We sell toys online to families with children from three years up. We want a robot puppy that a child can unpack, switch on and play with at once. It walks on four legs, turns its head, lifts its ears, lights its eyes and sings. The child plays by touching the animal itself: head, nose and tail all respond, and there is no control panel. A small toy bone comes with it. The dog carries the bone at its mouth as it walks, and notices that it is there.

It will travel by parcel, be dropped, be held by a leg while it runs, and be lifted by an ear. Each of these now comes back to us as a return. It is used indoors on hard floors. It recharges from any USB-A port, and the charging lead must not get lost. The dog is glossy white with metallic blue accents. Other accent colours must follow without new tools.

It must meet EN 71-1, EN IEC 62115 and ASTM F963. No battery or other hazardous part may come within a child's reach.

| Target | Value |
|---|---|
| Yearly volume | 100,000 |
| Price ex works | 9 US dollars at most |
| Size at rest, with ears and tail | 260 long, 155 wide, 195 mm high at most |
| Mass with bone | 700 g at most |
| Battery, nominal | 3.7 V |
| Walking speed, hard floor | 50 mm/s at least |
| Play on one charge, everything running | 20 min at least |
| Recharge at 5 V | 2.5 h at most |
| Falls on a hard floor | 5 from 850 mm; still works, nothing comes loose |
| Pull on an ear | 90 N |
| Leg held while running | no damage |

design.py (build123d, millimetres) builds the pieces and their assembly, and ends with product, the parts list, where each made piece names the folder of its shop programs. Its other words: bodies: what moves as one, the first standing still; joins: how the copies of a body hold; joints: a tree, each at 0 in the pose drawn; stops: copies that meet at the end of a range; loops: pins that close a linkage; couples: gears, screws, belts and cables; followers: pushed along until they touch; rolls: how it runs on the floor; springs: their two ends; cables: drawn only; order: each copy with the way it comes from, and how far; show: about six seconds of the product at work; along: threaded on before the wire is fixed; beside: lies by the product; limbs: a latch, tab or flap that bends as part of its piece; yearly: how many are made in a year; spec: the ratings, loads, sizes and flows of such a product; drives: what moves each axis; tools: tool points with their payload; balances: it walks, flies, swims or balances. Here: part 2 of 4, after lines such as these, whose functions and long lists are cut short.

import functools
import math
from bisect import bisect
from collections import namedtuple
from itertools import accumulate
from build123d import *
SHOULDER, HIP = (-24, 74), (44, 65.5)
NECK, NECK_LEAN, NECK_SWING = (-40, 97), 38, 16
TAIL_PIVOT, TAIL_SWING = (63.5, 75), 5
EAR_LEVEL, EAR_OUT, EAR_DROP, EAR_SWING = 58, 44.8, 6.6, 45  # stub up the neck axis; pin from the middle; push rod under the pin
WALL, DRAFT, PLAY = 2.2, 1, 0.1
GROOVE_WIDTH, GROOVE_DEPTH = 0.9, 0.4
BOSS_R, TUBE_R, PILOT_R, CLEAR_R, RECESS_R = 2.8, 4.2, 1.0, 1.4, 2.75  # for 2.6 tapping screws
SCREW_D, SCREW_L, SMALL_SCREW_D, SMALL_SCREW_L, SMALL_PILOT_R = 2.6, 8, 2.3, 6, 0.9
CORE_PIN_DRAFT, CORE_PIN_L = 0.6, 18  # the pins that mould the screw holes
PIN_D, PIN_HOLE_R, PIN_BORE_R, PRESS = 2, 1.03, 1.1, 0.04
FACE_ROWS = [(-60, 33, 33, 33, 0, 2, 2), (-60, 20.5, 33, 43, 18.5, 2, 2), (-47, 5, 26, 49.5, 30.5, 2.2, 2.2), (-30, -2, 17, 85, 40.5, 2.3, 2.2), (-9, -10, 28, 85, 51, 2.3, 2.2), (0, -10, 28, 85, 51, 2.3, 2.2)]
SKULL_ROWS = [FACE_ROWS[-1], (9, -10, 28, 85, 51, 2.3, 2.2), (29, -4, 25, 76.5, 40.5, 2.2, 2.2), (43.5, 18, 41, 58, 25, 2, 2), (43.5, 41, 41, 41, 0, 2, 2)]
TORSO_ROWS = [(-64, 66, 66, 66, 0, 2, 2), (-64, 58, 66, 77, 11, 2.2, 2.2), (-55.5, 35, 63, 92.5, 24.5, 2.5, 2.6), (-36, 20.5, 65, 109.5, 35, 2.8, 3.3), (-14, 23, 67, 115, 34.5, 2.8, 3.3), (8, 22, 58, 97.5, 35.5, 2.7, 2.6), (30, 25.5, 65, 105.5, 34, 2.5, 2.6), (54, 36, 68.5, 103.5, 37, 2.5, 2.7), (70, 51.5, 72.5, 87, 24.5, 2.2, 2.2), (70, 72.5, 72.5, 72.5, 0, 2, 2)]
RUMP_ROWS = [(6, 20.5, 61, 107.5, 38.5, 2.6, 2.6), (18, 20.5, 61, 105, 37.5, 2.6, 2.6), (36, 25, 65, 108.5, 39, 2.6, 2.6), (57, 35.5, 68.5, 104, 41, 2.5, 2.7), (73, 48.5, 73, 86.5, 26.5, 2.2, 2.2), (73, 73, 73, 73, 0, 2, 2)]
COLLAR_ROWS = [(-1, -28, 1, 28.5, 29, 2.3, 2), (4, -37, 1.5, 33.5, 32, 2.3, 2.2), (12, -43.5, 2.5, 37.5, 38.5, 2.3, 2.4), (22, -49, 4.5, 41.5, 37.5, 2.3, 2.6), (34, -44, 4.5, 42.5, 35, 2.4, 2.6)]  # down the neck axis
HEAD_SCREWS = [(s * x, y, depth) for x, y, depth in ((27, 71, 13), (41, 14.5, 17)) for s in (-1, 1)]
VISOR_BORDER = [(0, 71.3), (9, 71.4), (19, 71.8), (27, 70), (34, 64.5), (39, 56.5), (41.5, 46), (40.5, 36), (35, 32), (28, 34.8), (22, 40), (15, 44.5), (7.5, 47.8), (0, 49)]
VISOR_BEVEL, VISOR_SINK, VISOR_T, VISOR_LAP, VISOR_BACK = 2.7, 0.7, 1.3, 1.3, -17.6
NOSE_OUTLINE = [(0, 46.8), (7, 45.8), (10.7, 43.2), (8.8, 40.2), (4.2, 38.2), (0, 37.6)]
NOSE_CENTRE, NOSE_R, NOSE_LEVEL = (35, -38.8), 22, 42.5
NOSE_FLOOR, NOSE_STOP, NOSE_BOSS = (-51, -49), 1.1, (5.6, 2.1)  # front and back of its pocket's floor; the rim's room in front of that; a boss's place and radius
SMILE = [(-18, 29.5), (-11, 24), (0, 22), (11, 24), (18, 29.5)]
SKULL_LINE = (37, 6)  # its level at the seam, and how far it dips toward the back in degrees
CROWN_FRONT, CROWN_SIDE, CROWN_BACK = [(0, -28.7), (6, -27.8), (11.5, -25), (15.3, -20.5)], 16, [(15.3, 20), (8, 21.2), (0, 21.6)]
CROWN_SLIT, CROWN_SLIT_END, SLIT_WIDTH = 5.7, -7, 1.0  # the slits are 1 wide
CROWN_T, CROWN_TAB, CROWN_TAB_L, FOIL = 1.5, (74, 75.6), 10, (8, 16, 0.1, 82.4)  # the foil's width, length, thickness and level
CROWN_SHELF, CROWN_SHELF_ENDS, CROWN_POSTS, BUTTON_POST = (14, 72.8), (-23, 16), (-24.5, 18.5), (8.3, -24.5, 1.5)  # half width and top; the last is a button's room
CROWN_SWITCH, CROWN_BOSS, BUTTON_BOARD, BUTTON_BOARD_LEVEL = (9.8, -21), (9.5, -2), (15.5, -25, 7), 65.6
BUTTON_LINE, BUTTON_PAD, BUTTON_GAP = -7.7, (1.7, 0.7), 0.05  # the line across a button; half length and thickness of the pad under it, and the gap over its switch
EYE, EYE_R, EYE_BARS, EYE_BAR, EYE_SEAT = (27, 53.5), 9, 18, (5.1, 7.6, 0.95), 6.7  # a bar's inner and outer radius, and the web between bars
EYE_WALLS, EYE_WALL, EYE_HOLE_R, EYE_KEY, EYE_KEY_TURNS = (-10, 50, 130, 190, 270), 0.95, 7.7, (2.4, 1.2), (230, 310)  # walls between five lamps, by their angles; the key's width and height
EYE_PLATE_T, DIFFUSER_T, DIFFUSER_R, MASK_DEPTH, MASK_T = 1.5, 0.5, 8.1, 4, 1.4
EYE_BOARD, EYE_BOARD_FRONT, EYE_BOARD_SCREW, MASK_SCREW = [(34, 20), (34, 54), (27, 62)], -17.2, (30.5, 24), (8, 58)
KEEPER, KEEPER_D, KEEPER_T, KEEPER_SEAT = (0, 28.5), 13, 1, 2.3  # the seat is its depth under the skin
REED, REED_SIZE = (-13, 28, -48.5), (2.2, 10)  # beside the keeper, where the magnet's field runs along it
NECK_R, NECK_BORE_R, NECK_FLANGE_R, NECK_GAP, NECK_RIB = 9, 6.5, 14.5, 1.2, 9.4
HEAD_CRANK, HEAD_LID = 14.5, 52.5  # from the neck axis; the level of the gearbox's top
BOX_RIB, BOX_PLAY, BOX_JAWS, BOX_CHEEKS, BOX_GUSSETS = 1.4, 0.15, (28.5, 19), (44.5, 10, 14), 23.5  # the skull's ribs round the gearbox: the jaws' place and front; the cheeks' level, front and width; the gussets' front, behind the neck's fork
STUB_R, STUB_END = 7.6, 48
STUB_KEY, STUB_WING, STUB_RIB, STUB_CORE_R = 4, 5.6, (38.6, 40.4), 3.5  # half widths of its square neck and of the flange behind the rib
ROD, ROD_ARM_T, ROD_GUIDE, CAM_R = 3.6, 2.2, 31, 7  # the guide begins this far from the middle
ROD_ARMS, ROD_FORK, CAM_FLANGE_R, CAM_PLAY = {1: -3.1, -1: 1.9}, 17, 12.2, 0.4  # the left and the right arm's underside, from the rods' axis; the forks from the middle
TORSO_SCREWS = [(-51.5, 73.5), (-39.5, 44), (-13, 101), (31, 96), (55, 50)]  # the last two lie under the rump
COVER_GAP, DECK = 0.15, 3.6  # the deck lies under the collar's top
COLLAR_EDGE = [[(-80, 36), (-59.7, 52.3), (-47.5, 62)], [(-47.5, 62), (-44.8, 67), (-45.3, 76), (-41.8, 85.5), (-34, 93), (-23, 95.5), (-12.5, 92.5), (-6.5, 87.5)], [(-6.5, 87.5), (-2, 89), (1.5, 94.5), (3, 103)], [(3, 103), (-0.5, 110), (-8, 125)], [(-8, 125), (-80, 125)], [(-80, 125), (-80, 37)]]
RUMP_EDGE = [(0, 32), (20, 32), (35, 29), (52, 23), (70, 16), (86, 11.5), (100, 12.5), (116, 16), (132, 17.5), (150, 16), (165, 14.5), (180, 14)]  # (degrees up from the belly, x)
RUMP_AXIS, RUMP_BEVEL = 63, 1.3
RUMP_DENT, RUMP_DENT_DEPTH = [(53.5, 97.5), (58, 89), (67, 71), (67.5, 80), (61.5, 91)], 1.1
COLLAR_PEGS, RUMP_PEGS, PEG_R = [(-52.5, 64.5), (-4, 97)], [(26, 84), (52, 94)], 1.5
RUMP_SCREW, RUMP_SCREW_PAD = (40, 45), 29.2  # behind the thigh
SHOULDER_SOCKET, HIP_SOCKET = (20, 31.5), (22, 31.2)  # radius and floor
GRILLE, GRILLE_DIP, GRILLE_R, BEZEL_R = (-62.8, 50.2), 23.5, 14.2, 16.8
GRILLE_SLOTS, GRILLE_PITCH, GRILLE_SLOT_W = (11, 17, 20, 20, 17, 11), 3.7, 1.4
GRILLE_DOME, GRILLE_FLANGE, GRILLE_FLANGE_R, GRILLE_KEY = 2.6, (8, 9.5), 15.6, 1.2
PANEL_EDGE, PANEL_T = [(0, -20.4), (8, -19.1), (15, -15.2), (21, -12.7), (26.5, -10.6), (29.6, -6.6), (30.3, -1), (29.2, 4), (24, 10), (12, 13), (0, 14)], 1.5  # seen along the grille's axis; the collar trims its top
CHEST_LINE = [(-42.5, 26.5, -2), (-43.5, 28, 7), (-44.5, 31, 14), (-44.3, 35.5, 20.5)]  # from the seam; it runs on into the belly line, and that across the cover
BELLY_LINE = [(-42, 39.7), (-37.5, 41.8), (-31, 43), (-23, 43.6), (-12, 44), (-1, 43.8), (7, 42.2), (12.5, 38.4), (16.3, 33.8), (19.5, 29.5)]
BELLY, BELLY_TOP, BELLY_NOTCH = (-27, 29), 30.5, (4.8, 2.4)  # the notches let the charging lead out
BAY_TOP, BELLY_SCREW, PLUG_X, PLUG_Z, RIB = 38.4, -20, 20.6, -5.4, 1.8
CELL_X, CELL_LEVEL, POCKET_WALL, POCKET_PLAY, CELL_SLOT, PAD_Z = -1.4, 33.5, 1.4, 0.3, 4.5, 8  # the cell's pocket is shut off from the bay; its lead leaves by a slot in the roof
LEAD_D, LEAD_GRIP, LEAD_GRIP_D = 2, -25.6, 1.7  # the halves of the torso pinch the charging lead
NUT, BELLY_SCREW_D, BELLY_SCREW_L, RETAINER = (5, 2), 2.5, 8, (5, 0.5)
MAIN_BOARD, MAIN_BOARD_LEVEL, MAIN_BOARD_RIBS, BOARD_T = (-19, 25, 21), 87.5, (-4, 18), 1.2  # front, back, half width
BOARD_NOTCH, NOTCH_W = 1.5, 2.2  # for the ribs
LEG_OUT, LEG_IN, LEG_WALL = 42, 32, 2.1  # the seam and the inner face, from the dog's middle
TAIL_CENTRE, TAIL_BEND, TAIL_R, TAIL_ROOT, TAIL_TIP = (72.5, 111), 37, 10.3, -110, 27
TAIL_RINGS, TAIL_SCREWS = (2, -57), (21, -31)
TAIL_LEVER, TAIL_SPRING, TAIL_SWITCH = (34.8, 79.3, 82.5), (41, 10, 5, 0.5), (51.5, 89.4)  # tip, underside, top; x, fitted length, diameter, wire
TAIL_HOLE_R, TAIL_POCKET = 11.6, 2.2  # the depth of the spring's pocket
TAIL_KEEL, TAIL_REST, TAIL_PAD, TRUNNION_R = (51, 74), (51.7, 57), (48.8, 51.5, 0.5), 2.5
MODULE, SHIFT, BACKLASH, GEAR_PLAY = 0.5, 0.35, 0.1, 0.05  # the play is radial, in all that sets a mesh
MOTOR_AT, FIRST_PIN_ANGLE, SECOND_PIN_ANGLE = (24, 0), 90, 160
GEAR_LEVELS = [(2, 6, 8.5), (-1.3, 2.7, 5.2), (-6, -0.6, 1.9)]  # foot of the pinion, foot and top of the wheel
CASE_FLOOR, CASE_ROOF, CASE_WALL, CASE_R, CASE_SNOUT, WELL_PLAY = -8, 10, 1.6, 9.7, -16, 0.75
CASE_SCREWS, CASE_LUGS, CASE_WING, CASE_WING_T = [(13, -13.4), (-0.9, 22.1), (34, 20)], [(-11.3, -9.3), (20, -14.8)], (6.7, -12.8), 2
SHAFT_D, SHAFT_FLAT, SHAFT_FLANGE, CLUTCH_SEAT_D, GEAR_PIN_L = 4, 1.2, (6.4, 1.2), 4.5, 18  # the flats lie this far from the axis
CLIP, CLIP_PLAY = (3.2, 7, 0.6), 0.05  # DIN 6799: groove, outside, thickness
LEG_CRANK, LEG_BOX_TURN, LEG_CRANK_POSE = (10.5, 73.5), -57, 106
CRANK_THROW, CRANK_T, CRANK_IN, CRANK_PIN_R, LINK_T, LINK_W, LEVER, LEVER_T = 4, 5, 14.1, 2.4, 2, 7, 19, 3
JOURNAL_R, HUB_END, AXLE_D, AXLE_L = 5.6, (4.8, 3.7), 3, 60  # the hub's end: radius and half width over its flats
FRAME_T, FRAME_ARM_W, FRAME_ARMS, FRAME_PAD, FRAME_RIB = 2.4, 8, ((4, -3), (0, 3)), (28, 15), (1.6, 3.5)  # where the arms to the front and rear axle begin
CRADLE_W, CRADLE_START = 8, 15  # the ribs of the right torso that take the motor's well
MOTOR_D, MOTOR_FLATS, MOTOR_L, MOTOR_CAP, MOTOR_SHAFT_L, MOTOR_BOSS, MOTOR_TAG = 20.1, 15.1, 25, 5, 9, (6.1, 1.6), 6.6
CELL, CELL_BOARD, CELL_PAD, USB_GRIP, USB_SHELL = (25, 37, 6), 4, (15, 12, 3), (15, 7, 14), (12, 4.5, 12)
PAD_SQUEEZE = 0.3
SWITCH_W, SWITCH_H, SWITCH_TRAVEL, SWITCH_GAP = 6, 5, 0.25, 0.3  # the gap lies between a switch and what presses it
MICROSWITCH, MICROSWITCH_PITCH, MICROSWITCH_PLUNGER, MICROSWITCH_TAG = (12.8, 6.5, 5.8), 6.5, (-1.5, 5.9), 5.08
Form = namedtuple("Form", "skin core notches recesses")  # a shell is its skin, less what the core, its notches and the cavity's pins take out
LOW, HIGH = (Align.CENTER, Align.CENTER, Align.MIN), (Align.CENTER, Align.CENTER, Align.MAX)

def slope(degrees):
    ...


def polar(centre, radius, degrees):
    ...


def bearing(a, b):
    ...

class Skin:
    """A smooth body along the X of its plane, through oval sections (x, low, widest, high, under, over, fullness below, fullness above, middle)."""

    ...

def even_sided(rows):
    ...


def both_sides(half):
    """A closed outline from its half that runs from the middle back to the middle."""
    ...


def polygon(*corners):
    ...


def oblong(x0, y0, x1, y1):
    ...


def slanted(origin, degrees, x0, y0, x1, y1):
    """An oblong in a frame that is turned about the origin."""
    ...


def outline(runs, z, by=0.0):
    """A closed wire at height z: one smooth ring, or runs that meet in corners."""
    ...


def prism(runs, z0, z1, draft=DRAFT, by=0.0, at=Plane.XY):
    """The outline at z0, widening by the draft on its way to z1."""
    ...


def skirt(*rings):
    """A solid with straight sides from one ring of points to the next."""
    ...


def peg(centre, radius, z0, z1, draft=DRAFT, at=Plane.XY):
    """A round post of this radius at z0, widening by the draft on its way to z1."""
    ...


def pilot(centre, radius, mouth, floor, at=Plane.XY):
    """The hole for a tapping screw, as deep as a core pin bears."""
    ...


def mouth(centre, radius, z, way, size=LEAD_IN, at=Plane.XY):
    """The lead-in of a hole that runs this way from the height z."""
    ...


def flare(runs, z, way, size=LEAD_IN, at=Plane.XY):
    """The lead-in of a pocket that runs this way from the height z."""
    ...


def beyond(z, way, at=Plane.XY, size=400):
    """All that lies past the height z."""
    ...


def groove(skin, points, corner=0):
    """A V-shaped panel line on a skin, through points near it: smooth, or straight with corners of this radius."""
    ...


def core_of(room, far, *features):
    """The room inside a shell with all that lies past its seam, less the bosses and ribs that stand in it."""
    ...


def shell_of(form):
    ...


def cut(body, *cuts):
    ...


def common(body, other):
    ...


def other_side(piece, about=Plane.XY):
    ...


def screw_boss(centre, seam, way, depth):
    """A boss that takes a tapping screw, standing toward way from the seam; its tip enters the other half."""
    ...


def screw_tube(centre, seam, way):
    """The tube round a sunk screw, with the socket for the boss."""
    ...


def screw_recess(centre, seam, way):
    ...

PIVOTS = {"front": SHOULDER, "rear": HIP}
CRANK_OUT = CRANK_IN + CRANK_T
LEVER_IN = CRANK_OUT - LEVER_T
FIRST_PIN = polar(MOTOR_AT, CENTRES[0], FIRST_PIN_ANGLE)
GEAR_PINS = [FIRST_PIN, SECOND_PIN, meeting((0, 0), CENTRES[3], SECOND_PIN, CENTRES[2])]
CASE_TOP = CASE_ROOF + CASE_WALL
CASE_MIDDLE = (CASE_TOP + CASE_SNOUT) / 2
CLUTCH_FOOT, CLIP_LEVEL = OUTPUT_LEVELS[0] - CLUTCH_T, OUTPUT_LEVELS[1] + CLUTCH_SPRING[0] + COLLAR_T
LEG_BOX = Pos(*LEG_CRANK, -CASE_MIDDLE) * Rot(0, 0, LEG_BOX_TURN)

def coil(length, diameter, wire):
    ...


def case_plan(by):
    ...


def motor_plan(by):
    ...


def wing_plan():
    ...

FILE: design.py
def half_post(at, radius, foot, past, wheel_top):
    """A post from the lid that holds a gear or the motor down; below wheel_top it leaves out the half toward the wheel at past."""
    waste = prism(polygon(*(polar(at, 8, bearing(at, past) + a) for a in (-90, 0, 90))), foot - 1, wheel_top + 2 * PLAY, -DRAFT)
    return cut(peg(at, radius, foot, CASE_ROOF), waste)


def make_gear_lid():
    """Its two lugs take the screws in the torso."""
    tops = [top for _, _, top in GEAR_LEVELS]
    with BuildPart() as lid:
        with BuildSketch(Plane.XY.offset(CASE_ROOF)):
            add(case_plan(CASE_WALL))
            with Locations(*CASE_SCREWS):
                Circle(BOSS_R + 0.1)
            for at, toward in zip(CASE_LUGS, ((0, 0), (CASE_LUGS[1][0], 0))):
                with Locations(Location(polar(at, 2, bearing(at, toward)), bearing(at, toward))):
                    SlotCenterToCenter(4, 2 * BOSS_R + 0.6)
        extrude(amount=CASE_WALL)
        with BuildSketch(Plane.XY.offset(CASE_ROOF)):  # a lip that centres it in the tub
            add(case_plan(-PLAY / 2))
            add(case_plan(-1.1), mode=Mode.SUBTRACT)
        extrude(amount=-1)
        add([peg(FIRST_PIN, 2.2, tops[0] + 2 * PLAY, CASE_ROOF), peg((0, 0), CLIP[1] / 2, CLIP_LEVEL + CLIP[2] + 2 * PLAY, CASE_ROOF)])
        add([half_post(GEAR_PINS[k], 2.2, tops[k] + 2 * PLAY, GEAR_PINS[k - 1], tops[k - 1]) for k in (1, 2)])
        add(half_post(MOTOR_AT, MOTOR_BOSS[0] / 2 + 1.8, 0, FIRST_PIN, tops[0]))
        add(peg(MOTOR_AT, MOTOR_BOSS[0] / 2 + GEAR_PLAY, 0, CASE_ROOF, -DRAFT), mode=Mode.SUBTRACT)
        add([peg(at, PIN_HOLE_R, 0, CASE_ROOF + 2 * PLAY, 0) for at in GEAR_PINS], mode=Mode.SUBTRACT)
        add([peg(at, CLEAR_R, CASE_ROOF, CASE_TOP, 0) for at in (*CASE_SCREWS, *CASE_LUGS)], mode=Mode.SUBTRACT)
        add(peg((0, 0), SHAFT_D / 2 + GEAR_PLAY, CLIP_LEVEL, CASE_TOP, 0), mode=Mode.SUBTRACT)
    return lid.part


def make_drive_frame():
    """It ties the crankshaft's snout to both axles, so that the links' pull stays within the leg drive; the wings key it, and the right hubs keep it on."""
    top, end, (rib_w, rib_h) = CASE_FLOOR - CASE_WALL, CASE_MIDDLE - LEVER_IN + 2 * PLAY, FRAME_RIB
    axles = [tuple((LEG_BOX.inverse() * Pos(*at)).position)[:2] for at in PIVOTS.values()]
    snout = SHAFT_D / 2 + CASE_WALL + (top - CASE_SNOUT) * slope(DRAFT) + GEAR_PLAY
    with BuildPart() as frame:
        with BuildSketch(Plane.XY.offset(top)):
            SlotOverall(*FRAME_PAD)
            for start, axle in zip(FRAME_ARMS, axles):
                with Locations(Location(polar(start, math.dist(start, axle) / 2, bearing(start, axle)), bearing(start, axle))):
                    SlotCenterToCenter(math.dist(start, axle), FRAME_ARM_W)
            with Locations(MOTOR_AT):
                add(motor_plan(CASE_WALL + WELL_PLAY), mode=Mode.SUBTRACT)
        extrude(amount=-FRAME_T)
        for start, axle in zip(FRAME_ARMS, axles):
            add(peg(axle, AXLE_D / 2 + 1.8, end, top - FRAME_T))
            add(prism(slanted(start, bearing(start, axle), 4, -rib_w / 2, math.dist(start, axle), rib_w / 2), top - FRAME_T - rib_h, top - FRAME_T))
            add([peg(axle, AXLE_D / 2 + GEAR_PLAY, top, end, 0)], mode=Mode.SUBTRACT)
            add(mouth(axle, AXLE_D / 2 + GEAR_PLAY, end, 1), mode=Mode.SUBTRACT)
        add([peg((0, 0), snout, top, end, 0), prism(wing_plan(), top, end, 0, 2.5 * PLAY)], mode=Mode.SUBTRACT)
        add(mouth((0, 0), snout, top, -1, 0.4), mode=Mode.SUBTRACT)
    return frame.part


# ======== Torso: two halves screwed together from the right, and their covers ========

TORSO = Skin(even_sided(TORSO_ROWS), sections=36)
RUMP = Skin(even_sided(RUMP_ROWS), sections=24)
NECK_PLANE = Plane(origin=(*NECK, 0), x_dir=(*polar((0, 0), 1, NECK_LEAN), 0), z_dir=(*polar((0, 0), 1, NECK_LEAN + 90), 0))
COLLAR = Skin(even_sided(COLLAR_ROWS), at=Plane(origin=NECK_PLANE.origin, x_dir=-NECK_PLANE.z_dir, z_dir=(0, 0, 1)), sections=14)
GRILLE_PLANE = Plane(origin=(*GRILLE, 0), x_dir=(0, 0, -1), z_dir=(*polar((0, 0), 1, GRILLE_DIP), 0))  # Z runs into the chest
TAIL_HOLE = peg((TAIL_PIVOT[1] - 0.8, 0), TAIL_HOLE_R, TAIL_PIVOT[0] - 2, TAIL_PIVOT[0] + 20, 0, Plane.YZ)
BOX_LUGS = [tuple((LEG_BOX * Pos(*at)).position)[:2] for at in CASE_LUGS]
UPRIGHT = Plane(origin=(0, 0, 0), x_dir=(1, 0, 0), z_dir=(0, 1, 0))
NUT_LEVEL = BAY_TOP - 0.2
BELLY_SCREW_SEAT, RETAINER_LEVEL = NUT_LEVEL - 4.4, NUT_LEVEL - 2.3
POCKET = (CELL_X - CELL[0] / 2 - POCKET_PLAY, CELL_LEVEL - CELL[1] / 2 * slope(CORE_PIN_DRAFT), CELL_X + CELL[0] / 2 + POCKET_PLAY, CELL_LEVEL + CELL[2] + (1 - PAD_SQUEEZE) * CELL_PAD[2])


def above_deck(depth):
    """All that lies over a plane this far down the neck; it leans by 1 degree, for draft."""
    return prism(slanted(NECK, NECK_LEAN, -90, -depth, 90, 90), -5, 60, 1, -5 * slope(1))


@functools.cache
def torso_body(depth):
    return cut(TORSO.body(depth), above_deck(DECK + depth))


def to_wall(skin, at, depth=WALL):
    """How far from the seam the inside of the wall lies."""
    return skin.hit((*at, 0), (0, 0, 1), depth)[0].Z


def rib(runs, start=0.0):
    return prism(runs, start, 45)


def belly_bay():
    """The bay for the charging lead and the block for the cover's nut; in its roof lies the closed pocket for the cell."""
    (x0, y0, x1, y1), front, back, ceiling = POCKET, BELLY[0] - 0.4, BELLY[1] + 3.4, BAY_TOP + RIB
    with BuildPart() as bay:
        add(rib(polygon((front - RIB, 15), (front, 15), (front, BAY_TOP), (back, BAY_TOP), (back, 15), (back + RIB, 15), (back + RIB, ceiling), (front - RIB, ceiling))))
        add(rib(oblong(front - 0.5, NUT_LEVEL - 1.4, x0 - 1, NUT_LEVEL + NUT[1] + 1.4)))
        add(rib(oblong(PLUG_X + USB_GRIP[0] / 2 + 0.3, BAY_TOP - 4, PLUG_X + USB_GRIP[0] / 2 + 1.4, BAY_TOP + 0.5)))
        add(prism(oblong(*POCKET), 0, 44, CORE_PIN_DRAFT, POCKET_WALL))
        add([prism(oblong(*POCKET), 0, 46, -CORE_PIN_DRAFT), flare(oblong(*POCKET), 0, 1, 0.4)], mode=Mode.SUBTRACT)
        add([prism(oblong(x - 0.7, y0 - 0.5, x + 0.7, y1 + 0.5), CELL[1] / 2 + POCKET_PLAY, 43) for x in (CELL_X - CELL[0] / 5, CELL_X + CELL[0] / 5)])
    return bay.part


def motor_cradle():
    """Two T-shaped ribs of the right half, on the flats of the motor's well; their ends are bevelled."""
    middle, turn = tuple((LEG_BOX * Pos(*MOTOR_AT)).position)[:2], LEG_BOX_TURN + 90
    face = MOTOR_FLATS / 2 + CASE_WALL + WELL_PLAY - (CASE_ROOF - CASE_MIDDLE + CRADLE_START) * slope(DRAFT) + PLAY
    with BuildPart() as cradle:
        for way in (turn, turn + 180):
            add([rib(slanted(middle, way, face, -CRADLE_W / 2, face + 1.5, CRADLE_W / 2), CRADLE_START), rib(slanted(middle, way, face + 1, -0.7, face + 4, 0.7), CRADLE_START)])
        add(flare(slanted(middle, turn, -face, -CRADLE_W, face, CRADLE_W), CRADLE_START, 1), mode=Mode.SUBTRACT)
    return cradle.solids()


def torso_features(left):
    spring_x, spring_l, spring_d, _ = TAIL_SPRING
    spring_top = TAIL_LEVER[2] + spring_l
    features = [screw_boss(at, 0, 1, to_wall(TORSO, at) - 1.5) if left else screw_tube(at, 0, 1) for at in TORSO_SCREWS]
    for at, (radius, floor) in ((SHOULDER, SHOULDER_SOCKET), (HIP, HIP_SOCKET)):
        features += [peg(at, JOURNAL_R + 2.2, CRANK_OUT + 0.3, 40), peg(at, radius + 1, floor - WALL, floor + 6, 30)]
    features.append(rib(slanted(GRILLE, GRILLE_DIP, 0, -BEZEL_R - 0.8, GRILLE_FLANGE[1] + 1.5, BEZEL_R + 0.8)))
    features.append(belly_bay())
    features += [rib(oblong(x - 0.7, MAIN_BOARD_LEVEL - 2, x + 0.7, MAIN_BOARD_LEVEL + BOARD_T + 2), MAIN_BOARD[2] - BOARD_NOTCH - 1.5) for x in MAIN_BOARD_RIBS]
    features += [peg(RUMP_SCREW, BOSS_R, RUMP_SCREW_PAD - SCREW_L - 0.5, 40), peg(RUMP_SCREW, TUBE_R, RUMP_SCREW_PAD - RIB, 40)]
    features.append(rib(oblong(TAIL_LEVER[0] + (1.2 if left else -1), spring_top - TAIL_POCKET, spring_x + spring_d / 2 + 1.3, spring_top + 1.6)))
    features.append(rib(oblong(*TAIL_REST, TAIL_REST[0] + 2, TAIL_KEEL[1] - PLAY / 2)))
    features.append(cut(peg(TAIL_PIVOT, TRUNNION_R + RIB, TAIL_HOLE_R + PLAY, 40), peg(TAIL_PIVOT, TRUNNION_R + PLAY, TAIL_HOLE_R, 41, -DRAFT), mouth(TAIL_PIVOT, TRUNNION_R + PLAY, TAIL_HOLE_R, 1)))
    for s in (-1, 1):  # the tail switch is gripped between posts, on two pins from the left
        at = (TAIL_SWITCH[0] + s * MICROSWITCH_PITCH / 2, TAIL_SWITCH[1])
        features.append(peg(at, 1.4, MICROSWITCH[2] / 2, 40))
        if left:
            features.append(peg(at, PIN_D / 2 - 0.03, -MICROSWITCH[2] / 2 + 1, MICROSWITCH[2], 0))
    if left:
        features += [cut(peg(at, BOSS_R, CRANK_IN - 0.3, 40), pilot(at, PILOT_R, CRANK_IN - 0.3, to_wall(TORSO, at) - 2.5)) for at in BOX_LUGS]
    else:
        features += motor_cradle()
    return features


def torso_notches(left):
    spring_x, spring_l, spring_d, _ = TAIL_SPRING
    nut = oblong(BELLY_SCREW - NUT[0] / 2 - PLAY, NUT_LEVEL, BELLY_SCREW + NUT[0] / 2 + PLAY, NUT_LEVEL + NUT[1] + PLAY)
    notches = [TAIL_HOLE, peg((0, 0), NECK_R + PLAY / 2, -DECK - 4, 0, 0, NECK_PLANE), prism(slanted(NECK, NECK_LEAN, -1.3, -DECK - 4, 1.3, 0), -1, NECK_R + 3.2, 0)]
    notches += [peg((0, 0), GRILLE_R + 2 * PLAY, -5, GRILLE_FLANGE[1] + 3, 0, GRILLE_PLANE), peg((0, 0), GRILLE_FLANGE_R + PLAY, GRILLE_FLANGE[0] - PLAY / 2, GRILLE_FLANGE[1] + PLAY / 2, 0, GRILLE_PLANE)]
    notches.append(prism(slanted(GRILLE, GRILLE_DIP, GRILLE_FLANGE[0] - PLAY / 2, -GRILLE_KEY - PLAY, GRILLE_FLANGE[1] + PLAY / 2, GRILLE_KEY + PLAY), 10, GRILLE_FLANGE_R + GRILLE_KEY + 2 * PLAY, 0))
    notches.append(flare(slanted(GRILLE, GRILLE_DIP, GRILLE_FLANGE[0], -GRILLE_FLANGE_R, GRILLE_FLANGE[1], GRILLE_FLANGE_R), 0, 1, 0.5))
    for at in PIVOTS.values():
        notches += [peg(at, JOURNAL_R + PLAY, CRANK_OUT, LEG_IN + 1, -DRAFT), mouth(at, JOURNAL_R + PLAY, CRANK_OUT + 0.2, 1, 1)]
    notches.append(prism(oblong(BELLY[0], 10, BELLY[1], BELLY_TOP), -1, 32, -DRAFT, 0.15))
    notches += [prism(nut, -1, 3, 0), flare(nut, 0, 1, 0.3), *(peg((x, 0), r, BAY_TOP - 3, BAY_TOP + 5, 0, UPRIGHT) for x, r in ((BELLY_SCREW, CLEAR_R), (LEAD_GRIP, LEAD_GRIP_D / 2)))]
    for x in MAIN_BOARD_RIBS:
        slot = oblong(x - 2, MAIN_BOARD_LEVEL - 1.5 * PLAY, x + 2, MAIN_BOARD_LEVEL + BOARD_T + 1.5 * PLAY)
        notches += [prism(slot, 15, MAIN_BOARD[2] - BOARD_NOTCH + 1.5 * PLAY, 0), flare(slot, MAIN_BOARD[2] - BOARD_NOTCH - 1.5, 1)]
    notches.append(peg((spring_x, 0), spring_d / 2 + 0.25, TAIL_LEVER[2], TAIL_LEVER[2] + spring_l, 0, UPRIGHT))
    if left:
        notches.append(prism(oblong(POCKET[0] + 1, POCKET[3] - 1, POCKET[0] + 1 + CELL_SLOT, POCKET[3] + POCKET_WALL + 1), -1, CELL[1] / 2 + 1.5, -CORE_PIN_DRAFT))
    return notches


def leg_sockets(by=0.0):
    return [peg(at, radius + by, floor, floor + 12, 20) for at, (radius, floor) in ((SHOULDER, SHOULDER_SOCKET), (HIP, HIP_SOCKET))]


@functools.cache
def torso_form(left):
    recesses = [*leg_sockets(), *(peg(at, PEG_R + 0.05, to_wall(TORSO, at) - 5, 45, 0) for at in (*COLLAR_PEGS, *RUMP_PEGS))]
    recesses += [peg(RUMP_SCREW, BOSS_R, RUMP_SCREW_PAD, 40), pilot(RUMP_SCREW, PILOT_R, RUMP_SCREW_PAD, RUMP_SCREW_PAD - SCREW_L + 0.8)]
    recesses.append(groove(TORSO, [*CHEST_LINE, *TORSO.over(BELLY_LINE, 0, 1)]))
    if not left:
        recesses += [screw_recess(at, 0, 1) for at in TORSO_SCREWS]
    return Form(torso_body(0), core_of(torso_body(WALL), beyond(0, -1), *torso_features(left)), torso_notches(left), recesses)


def make_left_torso():
    return shell_of(torso_form(True))


def make_right_torso():
    return other_side(shell_of(torso_form(False)))


def cover_core(pegs, *bosses):
    """A cover lies on the torso, and its pegs go into the torso's wall."""
    return core_of(torso_body(-COVER_GAP), beyond(0, -1), *bosses, *(peg(at, PEG_R - 0.08, to_wall(TORSO, at, 0) - 3, to_wall(TORSO, at, 0) + 6) for at in pegs))


@functools.cache
def collar_form(left):
    with BuildPart() as skin:
        add(COLLAR.body())
        add(prism(COLLAR_EDGE, -1, 50, -3), mode=Mode.INTERSECT)
        add(cut(peg((0, 0), BEZEL_R - slope(12), GRILLE_DOME - 1.6, 12, 12, GRILLE_PLANE), prism(slanted(GRILLE, GRILLE_DIP, -9, -30, GRILLE_DOME - 0.7, 30), -1, 20)))
        add(above_deck(NECK_GAP), mode=Mode.SUBTRACT)
    notches = [peg((0, 0), NECK_FLANGE_R + 0.4, -DECK - 1, 1, 0, NECK_PLANE), peg((0, 0), GRILLE_R + 1.5 * PLAY, -10, 13, 0, GRILLE_PLANE)]
    return Form(skin.part, cover_core(COLLAR_PEGS), notches, [] if left else [peg(at, RECESS_R + 0.3, 10, 45) for at in TORSO_SCREWS[0:3:2]])


def make_left_collar():
    return shell_of(collar_form(True))


def make_right_collar():
    return other_side(shell_of(collar_form(False)))


def rump_bevel():
    """What lies behind the rump's wavy, bevelled front edge."""
    edge = [*RUMP_EDGE, *((360 - angle, x) for angle, x in RUMP_EDGE[-2:0:-1])]
    ways = [Vector(0, -math.cos(math.radians(angle)), math.sin(math.radians(angle))) for angle, _ in edge]
    feet = [TORSO.hit((x, RUMP_AXIS, 0), way)[0] for (_, x), way in zip(edge, ways)]
    rings = [[foot + way * out + Vector(RUMP_BEVEL * out, 0, 0) for foot, way in zip(feet, ways)] for out in (-2, 9)]
    ends = [[Vector(x, p.Y, p.Z) for p in ring] for x, ring in zip((0, 90), rings)]
    return skirt(ends[0], *rings, ends[1])


@functools.cache
def rump_form():
    """It is held by one screw, as the right one covers two of the torso's."""
    recesses = [leg_sockets(0.3)[1], cut(prism(polygon(*RUMP_DENT), 7, 45), RUMP.body(RUMP_DENT_DEPTH))]
    recesses += [peg(RUMP_SCREW, RECESS_R, HIP_SOCKET[1], 45), peg(RUMP_SCREW, CLEAR_R, RUMP_SCREW_PAD - 1, 40, 0)]
    return Form(common(RUMP.body(), rump_bevel()), cover_core(RUMP_PEGS, peg(RUMP_SCREW, BOSS_R - 1.5 * PLAY, RUMP_SCREW_PAD, 40)), [TAIL_HOLE], recesses)


@functools.cache
def make_left_rump():
    return shell_of(rump_form())


def make_right_rump():
    return other_side(make_left_rump())


@functools.cache
def chest_panel_form(hand):
    """Drawn about the grille's axis; it lies under the collar and round the bezel, and parts with the torso."""
    rim, depth = both_sides(PANEL_EDGE), -COVER_GAP - PANEL_T
    spots = [TORSO.hit(GRILLE_PLANE.from_local_coords((*at, 34)), -GRILLE_PLANE.z_dir, depth) for at in rim]
    rings = [[GRILLE_PLANE.to_local_coords(point + normal * out) for point, normal in spots] for out in (1, -PANEL_T - 1)]
    ends = [[Vector(p.X, p.Y, z) for p in ring] for z, ring in zip((-8, 38), rings)]
    outer, inner, collar = (GRILLE_PLANE.to_local_coords(body) for body in (TORSO.body(depth), TORSO.body(-COVER_GAP), prism(COLLAR_EDGE, -60, 60, 0, 0.15)))
    notches = [cut(peg((0, 0), 40, -7, 37), skirt(ends[0], *rings, ends[1])), peg((0, 0), BEZEL_R + 0.2 - 3 * slope(12), GRILLE_DOME - 3.6, 12, 12)]
    return Form(cut(common(outer, prism([rim], -5, 36, DRAFT, 0.3)), collar, beyond(-hand * 1.5 * PLAY, hand, Plane.YZ)), core_of(inner, beyond(30, 1)), notches, [])


def make_left_chest_panel():
    return shell_of(chest_panel_form(1))


def make_right_chest_panel():
    return shell_of(chest_panel_form(-1))

def make_grille():
    """Drawn from its front; the loudspeaker's rim is glued on its back."""
    with BuildPart() as grille:
        with BuildSketch(Plane.XZ):
            with BuildLine():
                inside, back = GRILLE_R - RIB, GRILLE_FLANGE[1]
                TangentArc((0, 0), (GRILLE_R - 0.9, GRILLE_DOME - 0.9), tangent=(1, 0))
                Polyline((GRILLE_R - 0.9, GRILLE_DOME - 0.9), (GRILLE_R - PLAY, GRILLE_DOME), (GRILLE_R, GRILLE_FLANGE[0]), (GRILLE_FLANGE_R, GRILLE_FLANGE[0]), (GRILLE_FLANGE_R, back), (inside, back), (inside - PLAY, GRILLE_DOME + 0.6))
                TangentArc((0, RIB), (inside - PLAY, GRILLE_DOME + 0.6), tangent=(1, 0))
                Line((0, 0), (0, RIB))
            make_face()
        revolve(axis=Axis.Z)
        with Locations(*((s * GRILLE_FLANGE_R, 0, GRILLE_FLANGE[0]) for s in (-1, 1))):  # keys that keep the slots upright
            Box(2 * GRILLE_KEY, 2 * GRILLE_KEY, GRILLE_FLANGE[1] - GRILLE_FLANGE[0], align=LOW)
        chamfer(grille.edges().filter_by(Axis.Z).filter_by(lambda e: abs(e.center().X) > GRILLE_FLANGE_R + GRILLE_KEY / 2), 0.4)
        with BuildSketch():
            for k, length in enumerate(GRILLE_SLOTS):
                with Locations(((k - (len(GRILLE_SLOTS) - 1) / 2) * GRILLE_PITCH, 0)):
                    SlotOverall(length, GRILLE_SLOT_W, rotation=90)
        extrude(amount=GRILLE_FLANGE[0], mode=Mode.SUBTRACT)
    return grille.part


@functools.cache
def belly_cover_form():
    """Drawn with Z up: a tongue at the back, and a captive screw into a trapped nut at the front."""
    top, back = BELLY_TOP - 2 * PLAY, BELLY[1] - 2 * PLAY
    outer, inner = (UPRIGHT.to_local_coords(TORSO.body(depth)) for depth in (0, WALL))
    ledge = max(TORSO.hit((BELLY[1] + 2.6, 50, z), (0, -1, 0), WALL)[0].Y for z in (0, 4)) + PLAY
    tube = cut(peg((BELLY_SCREW, 0), TUBE_R - 0.2, NUT_LEVEL - 1.5, 20), peg((BELLY_SCREW, 0), RETAINER[0] / 2 + PLAY, RETAINER_LEVEL, NUT_LEVEL, 0))
    tongue = prism(oblong(back - 2, -4, back + 2.6, 4), ledge, ledge + 1.4, 0)
    with BuildPart() as skin:
        add(outer)
        add(prism(oblong(BELLY[0] + 2 * PLAY, -40, back, 40), BAY_TOP, 15, -DRAFT), mode=Mode.INTERSECT)
        add(tongue)
    under_plug = BAY_TOP - 3 * PLAY - USB_GRIP[1]
    cradle = [prism(oblong(PLUG_X - 0.7, -PLUG_Z - 7.9, PLUG_X + 0.7, -PLUG_Z + 7.9), under_plug, 20)]
    cradle += [prism(oblong(PLUG_X - 3, -PLUG_Z + s * (USB_GRIP[2] / 2 + 0.3), PLUG_X + 3, -PLUG_Z + s * (USB_GRIP[2] / 2 + 1.6)), under_plug + 1.1, 20) for s in (-1, 1)]
    riser = prism(oblong(back - 2.4, -4.2, back + 1, 4.2), ledge + 1, 20)
    core = core_of(common(inner, prism(oblong(BELLY[0] - 1, -45, back + 0.6, 45), BAY_TOP + 1, 15, -DRAFT)), beyond(top, 1), tube, tongue, riser, *cradle)
    notches = [prism(oblong(BELLY[0] - 1, s * 10, BELLY[0] + BELLY_NOTCH[0], s * 30), BELLY_TOP - BELLY_NOTCH[1], BELLY_TOP + 1) for s in (-1, 1)]
    line = UPRIGHT.to_local_coords(groove(TORSO, TORSO.girth((BELLY_LINE[-1][0], 50, 0), (0, -1, 0), (0, 0, 1), range(-54, 55, 18))))
    return Form(skin.part, core, notches, [line, peg((BELLY_SCREW, 0), RECESS_R, BELLY_SCREW_SEAT, 15), peg((BELLY_SCREW, 0), CLEAR_R, BELLY_SCREW_SEAT - 1, BAY_TOP, 0)])


def make_belly_cover():
    return shell_of(belly_cover_form())


# ======== Tail: two halves screwed together from the right; its lever lifts against a spring and presses a switch ========

TAIL_SCREW_SPOTS = [polar(TAIL_CENTRE, TAIL_BEND, angle) for angle in TAIL_SCREWS]


def tail_body(depth, start=TAIL_ROOT):
    """The curved tube at this depth under the skin; at the tip it ends in a ball."""
    radius, first = TAIL_R - depth, polar(TAIL_CENTRE, TAIL_BEND, start)
    with BuildPart() as body:
        with BuildSketch(Plane(origin=(*first, 0), x_dir=(0, 0, -1), z_dir=(*polar((0, 0), 1, start + 90), 0))):
            Circle(radius)
        revolve(axis=Axis((*TAIL_CENTRE, 0), (0, 0, 1)), revolution_arc=TAIL_TIP - start)
        add(Solid.make_sphere(radius, Plane(origin=(*polar(TAIL_CENTRE, TAIL_BEND, TAIL_TIP), 0), x_dir=(0, 0, -1), z_dir=(*polar((0, 0), 1, TAIL_TIP + 90), 0)), 0, 90))
    return body.part


def tail_ring(angle):
    across = Plane(origin=(*polar(TAIL_CENTRE, TAIL_BEND, angle), 0), x_dir=(*polar((0, 0), 1, angle + 90), 0), z_dir=(*polar((0, 0), 1, angle), 0))
    with BuildPart() as ring:
        with BuildSketch(across):
            Polygon((0, GROOVE_DEPTH - TAIL_R), (-GROOVE_WIDTH, -GROOVE_DEPTH - TAIL_R), (GROOVE_WIDTH, -GROOVE_DEPTH - TAIL_R), align=None)
        revolve(axis=Axis(across.origin, across.x_dir))
    return ring.part


@functools.cache
def tail_form(left):
    """The lever's keel rests on a rib; pushed down, the tail ends with the lever's finger under the spring's seat."""
    tip, under, top = TAIL_LEVER
    lift = (top + TAIL_SPRING[1] - TAIL_POCKET - PLAY / 2 - TAIL_PIVOT[1]) / math.cos(math.radians(TAIL_SWING))
    finger = [(x, TAIL_PIVOT[1] + lift - (TAIL_PIVOT[0] - x) * slope(TAIL_SWING)) for x in (tip + WALL, tip)]
    with BuildPart() as skin:
        add(tail_body(0, TAIL_ROOT - 2))
        add(prism(slanted(TAIL_CENTRE, TAIL_ROOT, 20, -10, 50, 0), -TAIL_R - 1, TAIL_R + 1, DRAFT, -TAIL_R * slope(DRAFT)), mode=Mode.SUBTRACT)
        add([prism(polygon((tip, under), TAIL_KEEL, (TAIL_PIVOT[0], TAIL_KEEL[1]), (TAIL_PIVOT[0], top), (tip + WALL, top), *finger), -1, 2.8, 0), prism(oblong(TAIL_PAD[0], under, TAIL_PAD[1], top + TAIL_PAD[2]), -1, 2.8, 0)])
        add(peg((TAIL_SPRING[0], 0), TAIL_SPRING[2] / 2 - TAIL_SPRING[3] + PRESS / 2, top - 1, top + 1.5, 0, UPRIGHT))  # it grips the spring
        add(peg((TAIL_SPRING[0], 0), TAIL_SPRING[2] / 2 - TAIL_SPRING[3] + PRESS / 2, top + 1.5, top + 2.2, -30, UPRIGHT))
        add([peg(TAIL_PIVOT, TRUNNION_R + 0.6, TAIL_HOLE_R - PLAY, 5), peg(TAIL_PIVOT, TRUNNION_R, TAIL_R, TAIL_HOLE_R + 3.5, -DRAFT)])
    features = [screw_boss(at, 0, 1, TAIL_R - WALL - 0.5) if left else screw_tube(at, 0, 1) for at in TAIL_SCREW_SPOTS]
    features += [prism(slanted(TAIL_CENTRE, TAIL_ROOT, 20, -1, 50, WALL), 0, TAIL_R), prism(oblong(TAIL_PIVOT[0] - 3.5, TAIL_KEEL[1], TAIL_CENTRE[0], TAIL_KEEL[1] + RIB), 0, TAIL_R)]
    recesses = [tail_ring(angle) for angle in TAIL_RINGS]
    recesses += [peg(TAIL_PIVOT, TRUNNION_R - 1.3, TAIL_R - 0.3, TAIL_HOLE_R + 4), *(screw_recess(at, 0, 1) for at in TAIL_SCREW_SPOTS if not left)]
    return Form(skin.part, core_of(tail_body(WALL, TAIL_ROOT + 1), beyond(0, -1), *features), [], recesses)


def make_left_tail():
    return shell_of(tail_form(True))


def make_right_tail():
    return other_side(shell_of(tail_form(False)))


def make_tail_spring():
    return coil(*TAIL_SPRING[1:])


# ======== Head: face and skull screwed together from behind, round the neck post and the ear stubs ========

HEAD = Skin(even_sided(FACE_ROWS), even_sided(SKULL_ROWS), at=Plane(origin=(0, 0, 0), x_dir=(0, 0, 1), z_dir=(-1, 0, 0)), sections=36)
HEAD_BOX = Pos(0, HEAD_LID - CASE_TOP, HEAD_CRANK) * UPRIGHT.location
WING_SCREWS = [(s * CASE_WING[0], HEAD_BOX.position.Y + CASE_WING[1]) for s in (-1, 1)]
WING_FACE = CASE_WING_T / 2 + PLAY
FROM_ABOVE = Plane(origin=(0, 0, 0), x_dir=(1, 0, 0), z_dir=(0, -1, 0))  # for outlines in X and Z
FORWARD, HEAD_UP = Vector(0, 0, -1), Vector(0, *polar((0, 0), 1, NECK_LEAN))
NOSE_BACK, HEEL_BACK = NOSE_FLOOR[0] - NOSE_STOP, HEAD_CRANK + CRANK_THROW + 1.5
VISOR_DEPTH = WALL + PLAY / 2


def head_body(depth):
    return HEAD.body(depth, 180)


def on_face(x, y, depth=0.0):
    return HEAD.hit((x, y, -2), FORWARD, depth)


def under_face(at, depth):
    """A plane this deep under the face, parallel to it and upright on the standing dog."""
    point, normal = on_face(*at)
    return Plane(origin=point - normal * depth, x_dir=HEAD_UP.cross(normal), z_dir=normal)


def seat_tube(seat, radius, start, end, widening):
    """A disc on a slanted seat, drawn along Z."""
    return Solid.make_loft([Pos(0, 0, z) * Wire.make_circle(r, seat) for z, r in ((start, radius), (end, radius + widening))], ruled=True)


def seat_prism(seat, runs, start, end, widening):
    """An outline on a slanted seat, drawn along Z."""
    return Solid.make_loft([Pos(0, 0, z) * (seat * outline(runs, 0, by)) for z, by in ((start, 0), (end, widening))], ruled=True)


def pair(x, y):
    return [(-x, y), (x, y)]


def head_half(way, depth):
    """The head at this depth, cut flat underneath; the flat leans by 1 degree, for draft."""
    return cut(head_body(depth), prism(oblong(-70, -30, 70, depth), -5 * way, 70 * way, 1, -5 * slope(1)))


@functools.cache
def visor_border():
    """Points of the border on the skin, each with the normal and the way along the skin into the opening."""
    found = [on_face(x, y) for x, y in both_sides(VISOR_BORDER)]
    points = [point for point, _ in found]
    return [(point, normal, normal.cross(after - before).normalized()) for (point, normal), before, after in zip(found, [points[-1], *points], [*points[1:], points[0]])]


def visor_ring(inward, depth):
    return [point + way * inward - normal * depth for point, normal, way in visor_border()]


def visor_opening():
    rings = [visor_ring(VISOR_BEVEL * depth / WALL, depth) for depth in (-0.6, WALL + 0.4)]
    ends = [[Vector(p.X, p.Y, z) for p in ring] for z, ring in zip((-70, -12), rings)]
    return skirt(ends[0], *rings, ends[1])


def crown_outline():
    front, back = ([*((-x, y) for x, y in half[:0:-1]), *half] for half in (CROWN_FRONT, CROWN_BACK[::-1]))
    back = back[::-1]
    return [front, [front[-1], (CROWN_SIDE, 0)], [(CROWN_SIDE, 0), back[0]], back, [back[-1], (-CROWN_SIDE, 0)], [(-CROWN_SIDE, 0), front[0]]]


def head_features(way):
    """What face and skull share: the neck's upper bearing, the ribs that take the ear stubs and the crown's tabs, and the shelf under its posts."""
    ribs = [oblong(-14, NECK_RIB, 14, NECK_RIB + RIB), *(oblong(s * (CROWN_SIDE + 0.6), CROWN_TAB[0] - 1.6, s * (CROWN_SIDE + 2.2), 90) for s in (-1, 1))]
    (inner, outer), under = STUB_RIB, EAR_LEVEL - STUB_R - 2 * PLAY
    knee = [(inner, 75), (inner, under + 1.2), (inner + 1.2, under - RIB), (55, under - RIB), (55, under), (outer, under), (outer, 75)]
    ribs += [polygon(*((s * x, y) for x, y in knee)) for s in (-1, 1)]
    half, top = CROWN_SHELF
    return [*(prism(runs, 0, 62 * way) for runs in ribs), prism(oblong(-half, top - RIB, half, top), CROWN_SHELF_ENDS[way > 0], 45 * way)]


def head_notches(way):
    across = Plane(origin=(0, EAR_LEVEL, 0), x_dir=(0, 1, 0), z_dir=(1, 0, 0))
    notches = [peg((0, 0), NECK_R + PLAY, -1, NECK_RIB + 4, 0, UPRIGHT), prism(crown_outline(), -CROWN_SHELF[1] - 0.3, -95, 0, 2 * PLAY, FROM_ABOVE)]
    notches.append(prism(oblong(-CROWN_SIDE - 3.5, CROWN_TAB[0] - PLAY / 2, CROWN_SIDE + 3.5, CROWN_TAB[1] + PLAY / 2), -way, way * (CROWN_TAB_L / 2 + PLAY), 0))
    for s in (-1, 1):
        key = STUB_KEY + PLAY / 2
        seat, behind = (oblong(s * x0, EAR_LEVEL - half, s * x1, EAR_LEVEL + half) for x0, x1, half in ((STUB_RIB[0] - 1, STUB_RIB[1] + 1, key), (STUB_RIB[0] - 2, STUB_RIB[0], key + 2 * PLAY)))
        notches += [peg((0, 0), STUB_R + PLAY, s * STUB_RIB[1], s * 55, 0, across), prism(seat, way * key, -way, CORE_PIN_DRAFT), flare(seat, 0, way, 0.4), prism(behind, way * (STUB_WING + 2 * PLAY), -way, 0)]
    return notches


KEEPER_PLANE = Plane(origin=under_face(KEEPER, KEEPER_SEAT).origin, x_dir=(1, 0, 0), z_dir=-on_face(*KEEPER)[1])
EYE_PLANES = [under_face(at, EYE_SEAT) for at in pair(*EYE)]


@functools.cache
def face_form():
    features = [*head_features(-1), *(screw_boss((x, y), 0, -1, depth) for x, y, depth in HEAD_SCREWS)]
    features += [cut(peg(at, BOSS_R, EYE_BOARD_FRONT, -60), pilot(at, PILOT_R, EYE_BOARD_FRONT, on_face(*at, WALL)[0].Z + 1.5)) for at in pair(*EYE_BOARD_SCREW)]
    features.append(prism([both_sides(NOSE_OUTLINE)], NOSE_FLOOR[1], -62, DRAFT, 1.5))
    features.append(seat_tube(KEEPER_PLANE, KEEPER_D / 2 + 1.5, KEEPER_T + 0.3, -3, PLAY))
    x, y, z = REED
    features.append(cut(prism(oblong(x - 1.5, y - 2.2, x + 1.5, y + 2.2), z, -62), peg((y, z), REED_SIZE[0] / 2 + PLAY, x - 3, x + 3, 0, Plane.YZ)))
    notches = [*head_notches(-1), seat_tube(KEEPER_PLANE, KEEPER_D / 2 + 2.5 * PLAY, 0, 3, PLAY)]
    lines = [groove(HEAD, HEAD.over(line, -2, -1)) for line in (SMILE, [(0, SMILE[2][1] + 1.2), (0, KEEPER[1]), (0, NOSE_OUTLINE[-1][1] + 0.5)])]
    with BuildPart() as pocket:  # the nose's bosses and stem pass through its floor
        add(prism([both_sides(NOSE_OUTLINE)], NOSE_FLOOR[0], -65, DRAFT, PLAY))
        add([peg((x, NOSE_LEVEL), NOSE_BOSS[1] + 1.5 * PLAY, NOSE_FLOOR[1], NOSE_BACK, 0) for x in (-NOSE_BOSS[0], 0, NOSE_BOSS[0])])
    return Form(head_half(-1, 0), core_of(head_half(-1, WALL), beyond(0, 1), *features), notches, [visor_opening(), pocket.part, *lines])


def make_face_shell():
    return shell_of(face_form())


def rod_fork(hand):
    """It keeps a push rod's heel level with its eccentric."""
    x, foot, start = hand * ROD_FORK, EAR_LEVEL + ROD_ARMS[hand] - 1.5 * PLAY, HEAD_CRANK + 2.7
    slot = oblong(x - 2, foot, x + 2, foot + ROD_ARM_T + 3 * PLAY)
    return cut(prism(oblong(x - RIB / 2, foot - 1.6, x + RIB / 2, foot + ROD_ARM_T + 1.9), start, 50), prism(slot, HEEL_BACK + 0.3, start - 1, 0), flare(slot, start, 1))


def gearbox_seat():
    """Jaws over the lid and under the motor's well, a cheek at each end of the tub; a web between the bosses of the wing screws, and a gusset from each to the neck's rib."""
    (x, front), (level, start, width), (wing_x, wing_y), half = BOX_JAWS, BOX_CHEEKS, WING_SCREWS[1], BOX_RIB / 2
    slot = oblong(x - 2, HEAD_BOX.position.Y - MOTOR_L - CASE_WALL - BOX_PLAY, x + 2, HEAD_LID + BOX_PLAY)
    jaws = cut(prism(oblong(x - half, 0, x + half, EAR_LEVEL + 8), front, 50, CORE_PIN_DRAFT), prism(slot, HEAD_CRANK + CASE_R + CASE_WALL, front - 1, CORE_PIN_DRAFT), flare(slot, front, 1))
    by = CASE_WALL + BOX_PLAY - (HEAD_LID - CASE_WALL - level - BOX_RIB) * slope(DRAFT) + (HEAD_CRANK - start) * slope(CORE_PIN_DRAFT)
    left, right = -CASE_R - by, MOTOR_AT[0] + MOTOR_D / 2 + WELL_PLAY + by
    lead_in = flare(oblong(left, level - 2, right, level + BOX_RIB + 2), start, 1)
    cheeks = [cut(prism(oblong(face, level, face + s * width, level + BOX_RIB), start, 50, CORE_PIN_DRAFT), lead_in) for face, s in ((left, -1), (right, 1))]
    web = prism(oblong(2 - wing_x, wing_y - half, wing_x - 2, wing_y + half), HEAD_CRANK + SHAFT_D / 2 + CASE_WALL + 0.4, 50, CORE_PIN_DRAFT)
    gussets = [prism(oblong(at - half, NECK_RIB + RIB / 2, at + half, wing_y - 2), BOX_GUSSETS, 50, CORE_PIN_DRAFT) for at, _ in WING_SCREWS]
    return [jaws, *cheeks, web, *gussets]


@functools.cache
def skull_form():
    features = [*head_features(1), *(screw_tube((x, y), 0, 1) for x, y, _ in HEAD_SCREWS), rod_fork(1), rod_fork(-1), *gearbox_seat()]
    start = HEAD_CRANK + WING_FACE
    features += [cut(peg(at, BOSS_R, start, 50), pilot(at, PILOT_R, start, 50)) for at in WING_SCREWS]
    recesses = [*(screw_recess((x, y), 0, 1) for x, y, _ in HEAD_SCREWS), groove(HEAD, HEAD.girth((0, SKULL_LINE[0], 0), (1, 0, 0), (0, -slope(SKULL_LINE[1]), 1), range(-2, 183, 23)))]
    return Form(head_half(1, 0), core_of(head_half(1, WALL), beyond(0, -1), *features), head_notches(1), recesses)


def make_skull_shell():
    return shell_of(skull_form())


def face_patch(depth, thickness, inward, features=(), back=VISOR_BACK):
    """A shell that lies this deep behind the face, within the visor's border."""
    edge = [(p.X, p.Y) for p in visor_ring(inward, depth)]
    skin = common(head_body(depth), prism([edge], -10, -65, -DRAFT, 0.3))
    room = head_body(depth + thickness)
    return skin, core_of(cut(room, *features) if features else room, beyond(back, 1))


@functools.cache
def visor_form():
    """It bulges into the face's opening, and its rim is cemented behind the border."""
    rim, core = face_patch(VISOR_DEPTH, VISOR_T, VISOR_BEVEL - VISOR_LAP)
    with BuildPart() as skin:
        add(rim)
        add(common(head_body(VISOR_SINK), prism([[(p.X, p.Y) for p in visor_ring(VISOR_BEVEL + 0.5, WALL)]], -11, -65, -DRAFT, 0.1)))
    return Form(skin.part, core, [], [])


def make_visor():
    return shell_of(visor_form())


def eye_chambers(seat):
    """One for each lamp, from the seat to the eye board; their walls end behind the webs of the eye plate."""
    middle, front = tuple(seat.origin)[:2], seat.origin.Z - EYE_HOLE_R
    ways = [bearing(middle, tuple(seat.from_local_coords(polar((0, 0), 1, angle)))[:2]) for angle in EYE_WALLS]
    walls = [prism(slanted(middle, way, 0, -EYE_WALL / 2, EYE_R, EYE_WALL / 2), front, 0, CORE_PIN_DRAFT) for way in ways]
    return cut(seat_tube(seat, EYE_HOLE_R, -0.5, 22, -0.4), peg(middle, EYE_WALL, front, 0), *walls).solids()


def eye_recess(seat, turn):
    """The room that the eye plate sweeps as it comes in along Z: it centres the plate, and a notch takes its key."""
    sweep, radius, half = EYE_PLATE_T * slope(seat.z_dir.get_angle(FORWARD)), EYE_R + PLAY / 2, EYE_KEY[0] / 2 + PLAY
    far = polar((0, 0), -sweep, turn)
    near_side, far_side = ([polar(centre, radius, turn + a) for a in angles] for centre, angles in (((0, 0), range(-90, 91, 15)), (far, range(90, 271, 15))))
    with BuildPart() as recess:
        add(seat_prism(seat, [near_side + far_side], 0, -15, 0.3))
        add(seat_prism(seat, slanted((0, 0), turn, 0, -half, radius + EYE_KEY[1] + PLAY, half), 0, -15, 0.3))
    return recess.part


@functools.cache
def eye_mask_form():
    """Black; a tube from the eye board to each eye keeps the lamps' light together."""
    features = [seat_tube(seat, EYE_R + 3, 20, -10, 0.5) for seat in EYE_PLANES]
    features += [cut(peg(at, 2.3, EYE_BOARD_FRONT + 1, -45), pilot(at, SMALL_PILOT_R, EYE_BOARD_FRONT + 1, on_face(*at, MASK_DEPTH + MASK_T)[0].Z + 1)) for at in pair(*MASK_SCREW)]
    skin, core = face_patch(MASK_DEPTH, MASK_T, VISOR_BEVEL - 1, features, EYE_BOARD_FRONT)
    return Form(skin, core, [], [room for seat, turn in zip(EYE_PLANES, EYE_KEY_TURNS) for room in (eye_recess(seat, turn), *eye_chambers(seat))])


def make_eye_mask():
    return shell_of(eye_mask_form())


def make_eye_plate():
    """A ring of bars with its key along X; the diffuser lies in its back."""
    (inner, outer, web), pitch = EYE_BAR, 360 / EYE_BARS
    with BuildPart() as plate:
        with BuildSketch():
            Circle(EYE_R)
            with Locations((EYE_R, 0)):
                Rectangle(2 * EYE_KEY[1], EYE_KEY[0])
            for k in range(EYE_BARS):
                Polygon(*(polar((0, 0), r, (k + 0.5) * pitch + s * (pitch - math.degrees(web / r)) / 2) for r, s in ((inner, -1), (outer, -1), (outer, 1), (inner, 1))), align=None, mode=Mode.SUBTRACT)
        extrude(amount=EYE_PLATE_T)
        Cylinder(DIFFUSER_R + PLAY, DIFFUSER_T, align=LOW, mode=Mode.SUBTRACT)
    return plate.part


def make_diffuser():
    with BuildPart() as film:
        Cylinder(DIFFUSER_R, DIFFUSER_T, align=LOW)
    return film.part


@functools.cache
def nose_form():
    """Its stem presses the power switch. The floor of its pocket stops it both ways: by its rim, and by the washer heads of two screws."""
    rim, centre = [both_sides(NOSE_OUTLINE)], (0, *NOSE_CENTRE)
    ball = [Solid.make_sphere(NOSE_R - depth, Plane(origin=centre, x_dir=(0, 0, 1), z_dir=(1, 0, 0))) for depth in (0, 1.6)]
    stem = peg((0, NOSE_LEVEL), 1.5, EYE_BOARD_FRONT - SWITCH_H - SWITCH_GAP, -59.5)
    bosses = [cut(peg(at, NOSE_BOSS[1], NOSE_FLOOR[1], -59.5), pilot(at, SMALL_PILOT_R, NOSE_FLOOR[1], NOSE_FLOOR[1] - SMALL_SCREW_L - 1)) for at in pair(NOSE_BOSS[0], NOSE_LEVEL)]
    with BuildPart() as skin:
        add(common(prism(rim, NOSE_BACK, -66, -DRAFT, -PLAY), ball[0]))
        fillet(skin.faces().filter_by(GeomType.SPHERE).edges(), 1.2)
        add([common(post, beyond(NOSE_BACK, 1)) for post in (stem, *bosses)])
    return Form(skin.part, core_of(common(prism(rim, NOSE_BACK + 1, -66, -DRAFT, -1.4), ball[1]), beyond(NOSE_BACK, 1), stem, *bosses), [], [])


def make_nose():
    return shell_of(nose_form())


@functools.cache
def crown_form():
    """A touch strip between two buttons that flex; its tabs are trapped between face and skull, and its posts bear a pat."""
    def post(at, radius, foot):
        return peg((at[0], -at[1]), radius, foot, 90, DRAFT, UPRIGHT)

    def block(x0, x1, half_length, foot, top, draft=DRAFT):
        return prism(oblong(x0, -half_length, x1, half_length), foot, top, draft, 0, UPRIGHT)

    with BuildPart() as skin:
        add(common(head_body(0), prism(crown_outline(), -60, -95, -DRAFT, (CROWN_TAB[0] - 60) * slope(DRAFT), FROM_ABOVE)))
        add(block(-CROWN_SIDE - 3, CROWN_SIDE + 3, CROWN_TAB_L / 2, 62, CROWN_TAB[1], 0))
    features = [block(-FOIL[0] / 2 - 0.4, FOIL[0] / 2 + 0.4, FOIL[1] / 2 + 0.4, FOIL[3], 90), *(post((0, z), 1.3, CROWN_SHELF[1] + 1.5 * PLAY) for z in CROWN_POSTS)]
    for s in (-1, 1):
        boss = (s * CROWN_BOSS[0], CROWN_BOSS[1])
        features.append(cut(post(boss, 2.2, BUTTON_BOARD_LEVEL), pilot((boss[0], -boss[1]), SMALL_PILOT_R, BUTTON_BOARD_LEVEL, 81, UPRIGHT)))
        features.append(post((s * CROWN_SWITCH[0], CROWN_SWITCH[1]), 1.3, BUTTON_BOARD_LEVEL + SWITCH_H + BUTTON_GAP))
        features.append(post((s * BUTTON_POST[0], BUTTON_POST[1]), 1, CROWN_SHELF[1] + BUTTON_POST[2]))
        pad = oblong(s * (CROWN_SLIT - SLIT_WIDTH), BUTTON_LINE - BUTTON_PAD[0], s * (CROWN_SIDE + 1), BUTTON_LINE + BUTTON_PAD[0])
        features.append(cut(prism(pad, -76, -90, 10, 0, FROM_ABOVE), head_body(CROWN_T + BUTTON_PAD[1])))
        features += [block(s * (CROWN_SIDE - 1.6), s * (CROWN_SIDE + 5), CROWN_TAB_L / 2 + 0.2, CROWN_TAB[0], 90)]
    with BuildPart() as room:
        add(common(head_body(CROWN_T), prism(crown_outline(), -59, -96, 0, 0.4, FROM_ABOVE)))
        add(block(-CROWN_SIDE - 3.4, CROWN_SIDE + 3.4, CROWN_TAB_L / 2 + 0.1, 61, CROWN_TAB[0] + 0.5, 0))
    slits = [prism(oblong(s * (CROWN_SLIT - SLIT_WIDTH / 2), -32, s * (CROWN_SLIT + SLIT_WIDTH / 2), CROWN_SLIT_END), -66, -95, 0, 0, FROM_ABOVE) for s in (-1, 1)]
    lines = [groove(HEAD, [HEAD.hit((s * x, EAR_LEVEL, BUTTON_LINE), (0, 1, 0))[0] for x in (CROWN_SLIT, CROWN_SWITCH[0], CROWN_SIDE + 1)]) for s in (-1, 1)]
    return Form(skin.part, core_of(room.part, beyond(BUTTON_BOARD_LEVEL, -1, UPRIGHT), *features), [], [*slits, *lines])


def make_crown():
    return shell_of(crown_form())


def neck_bore():
    return peg((0, 0), NECK_BORE_R, NECK_TOP + 1, -DECK - 12, DRAFT, UPRIGHT)


NECK_TOP = HEAD_BOX.position.Y + CASE_SNOUT - CRANK_T - 0.6
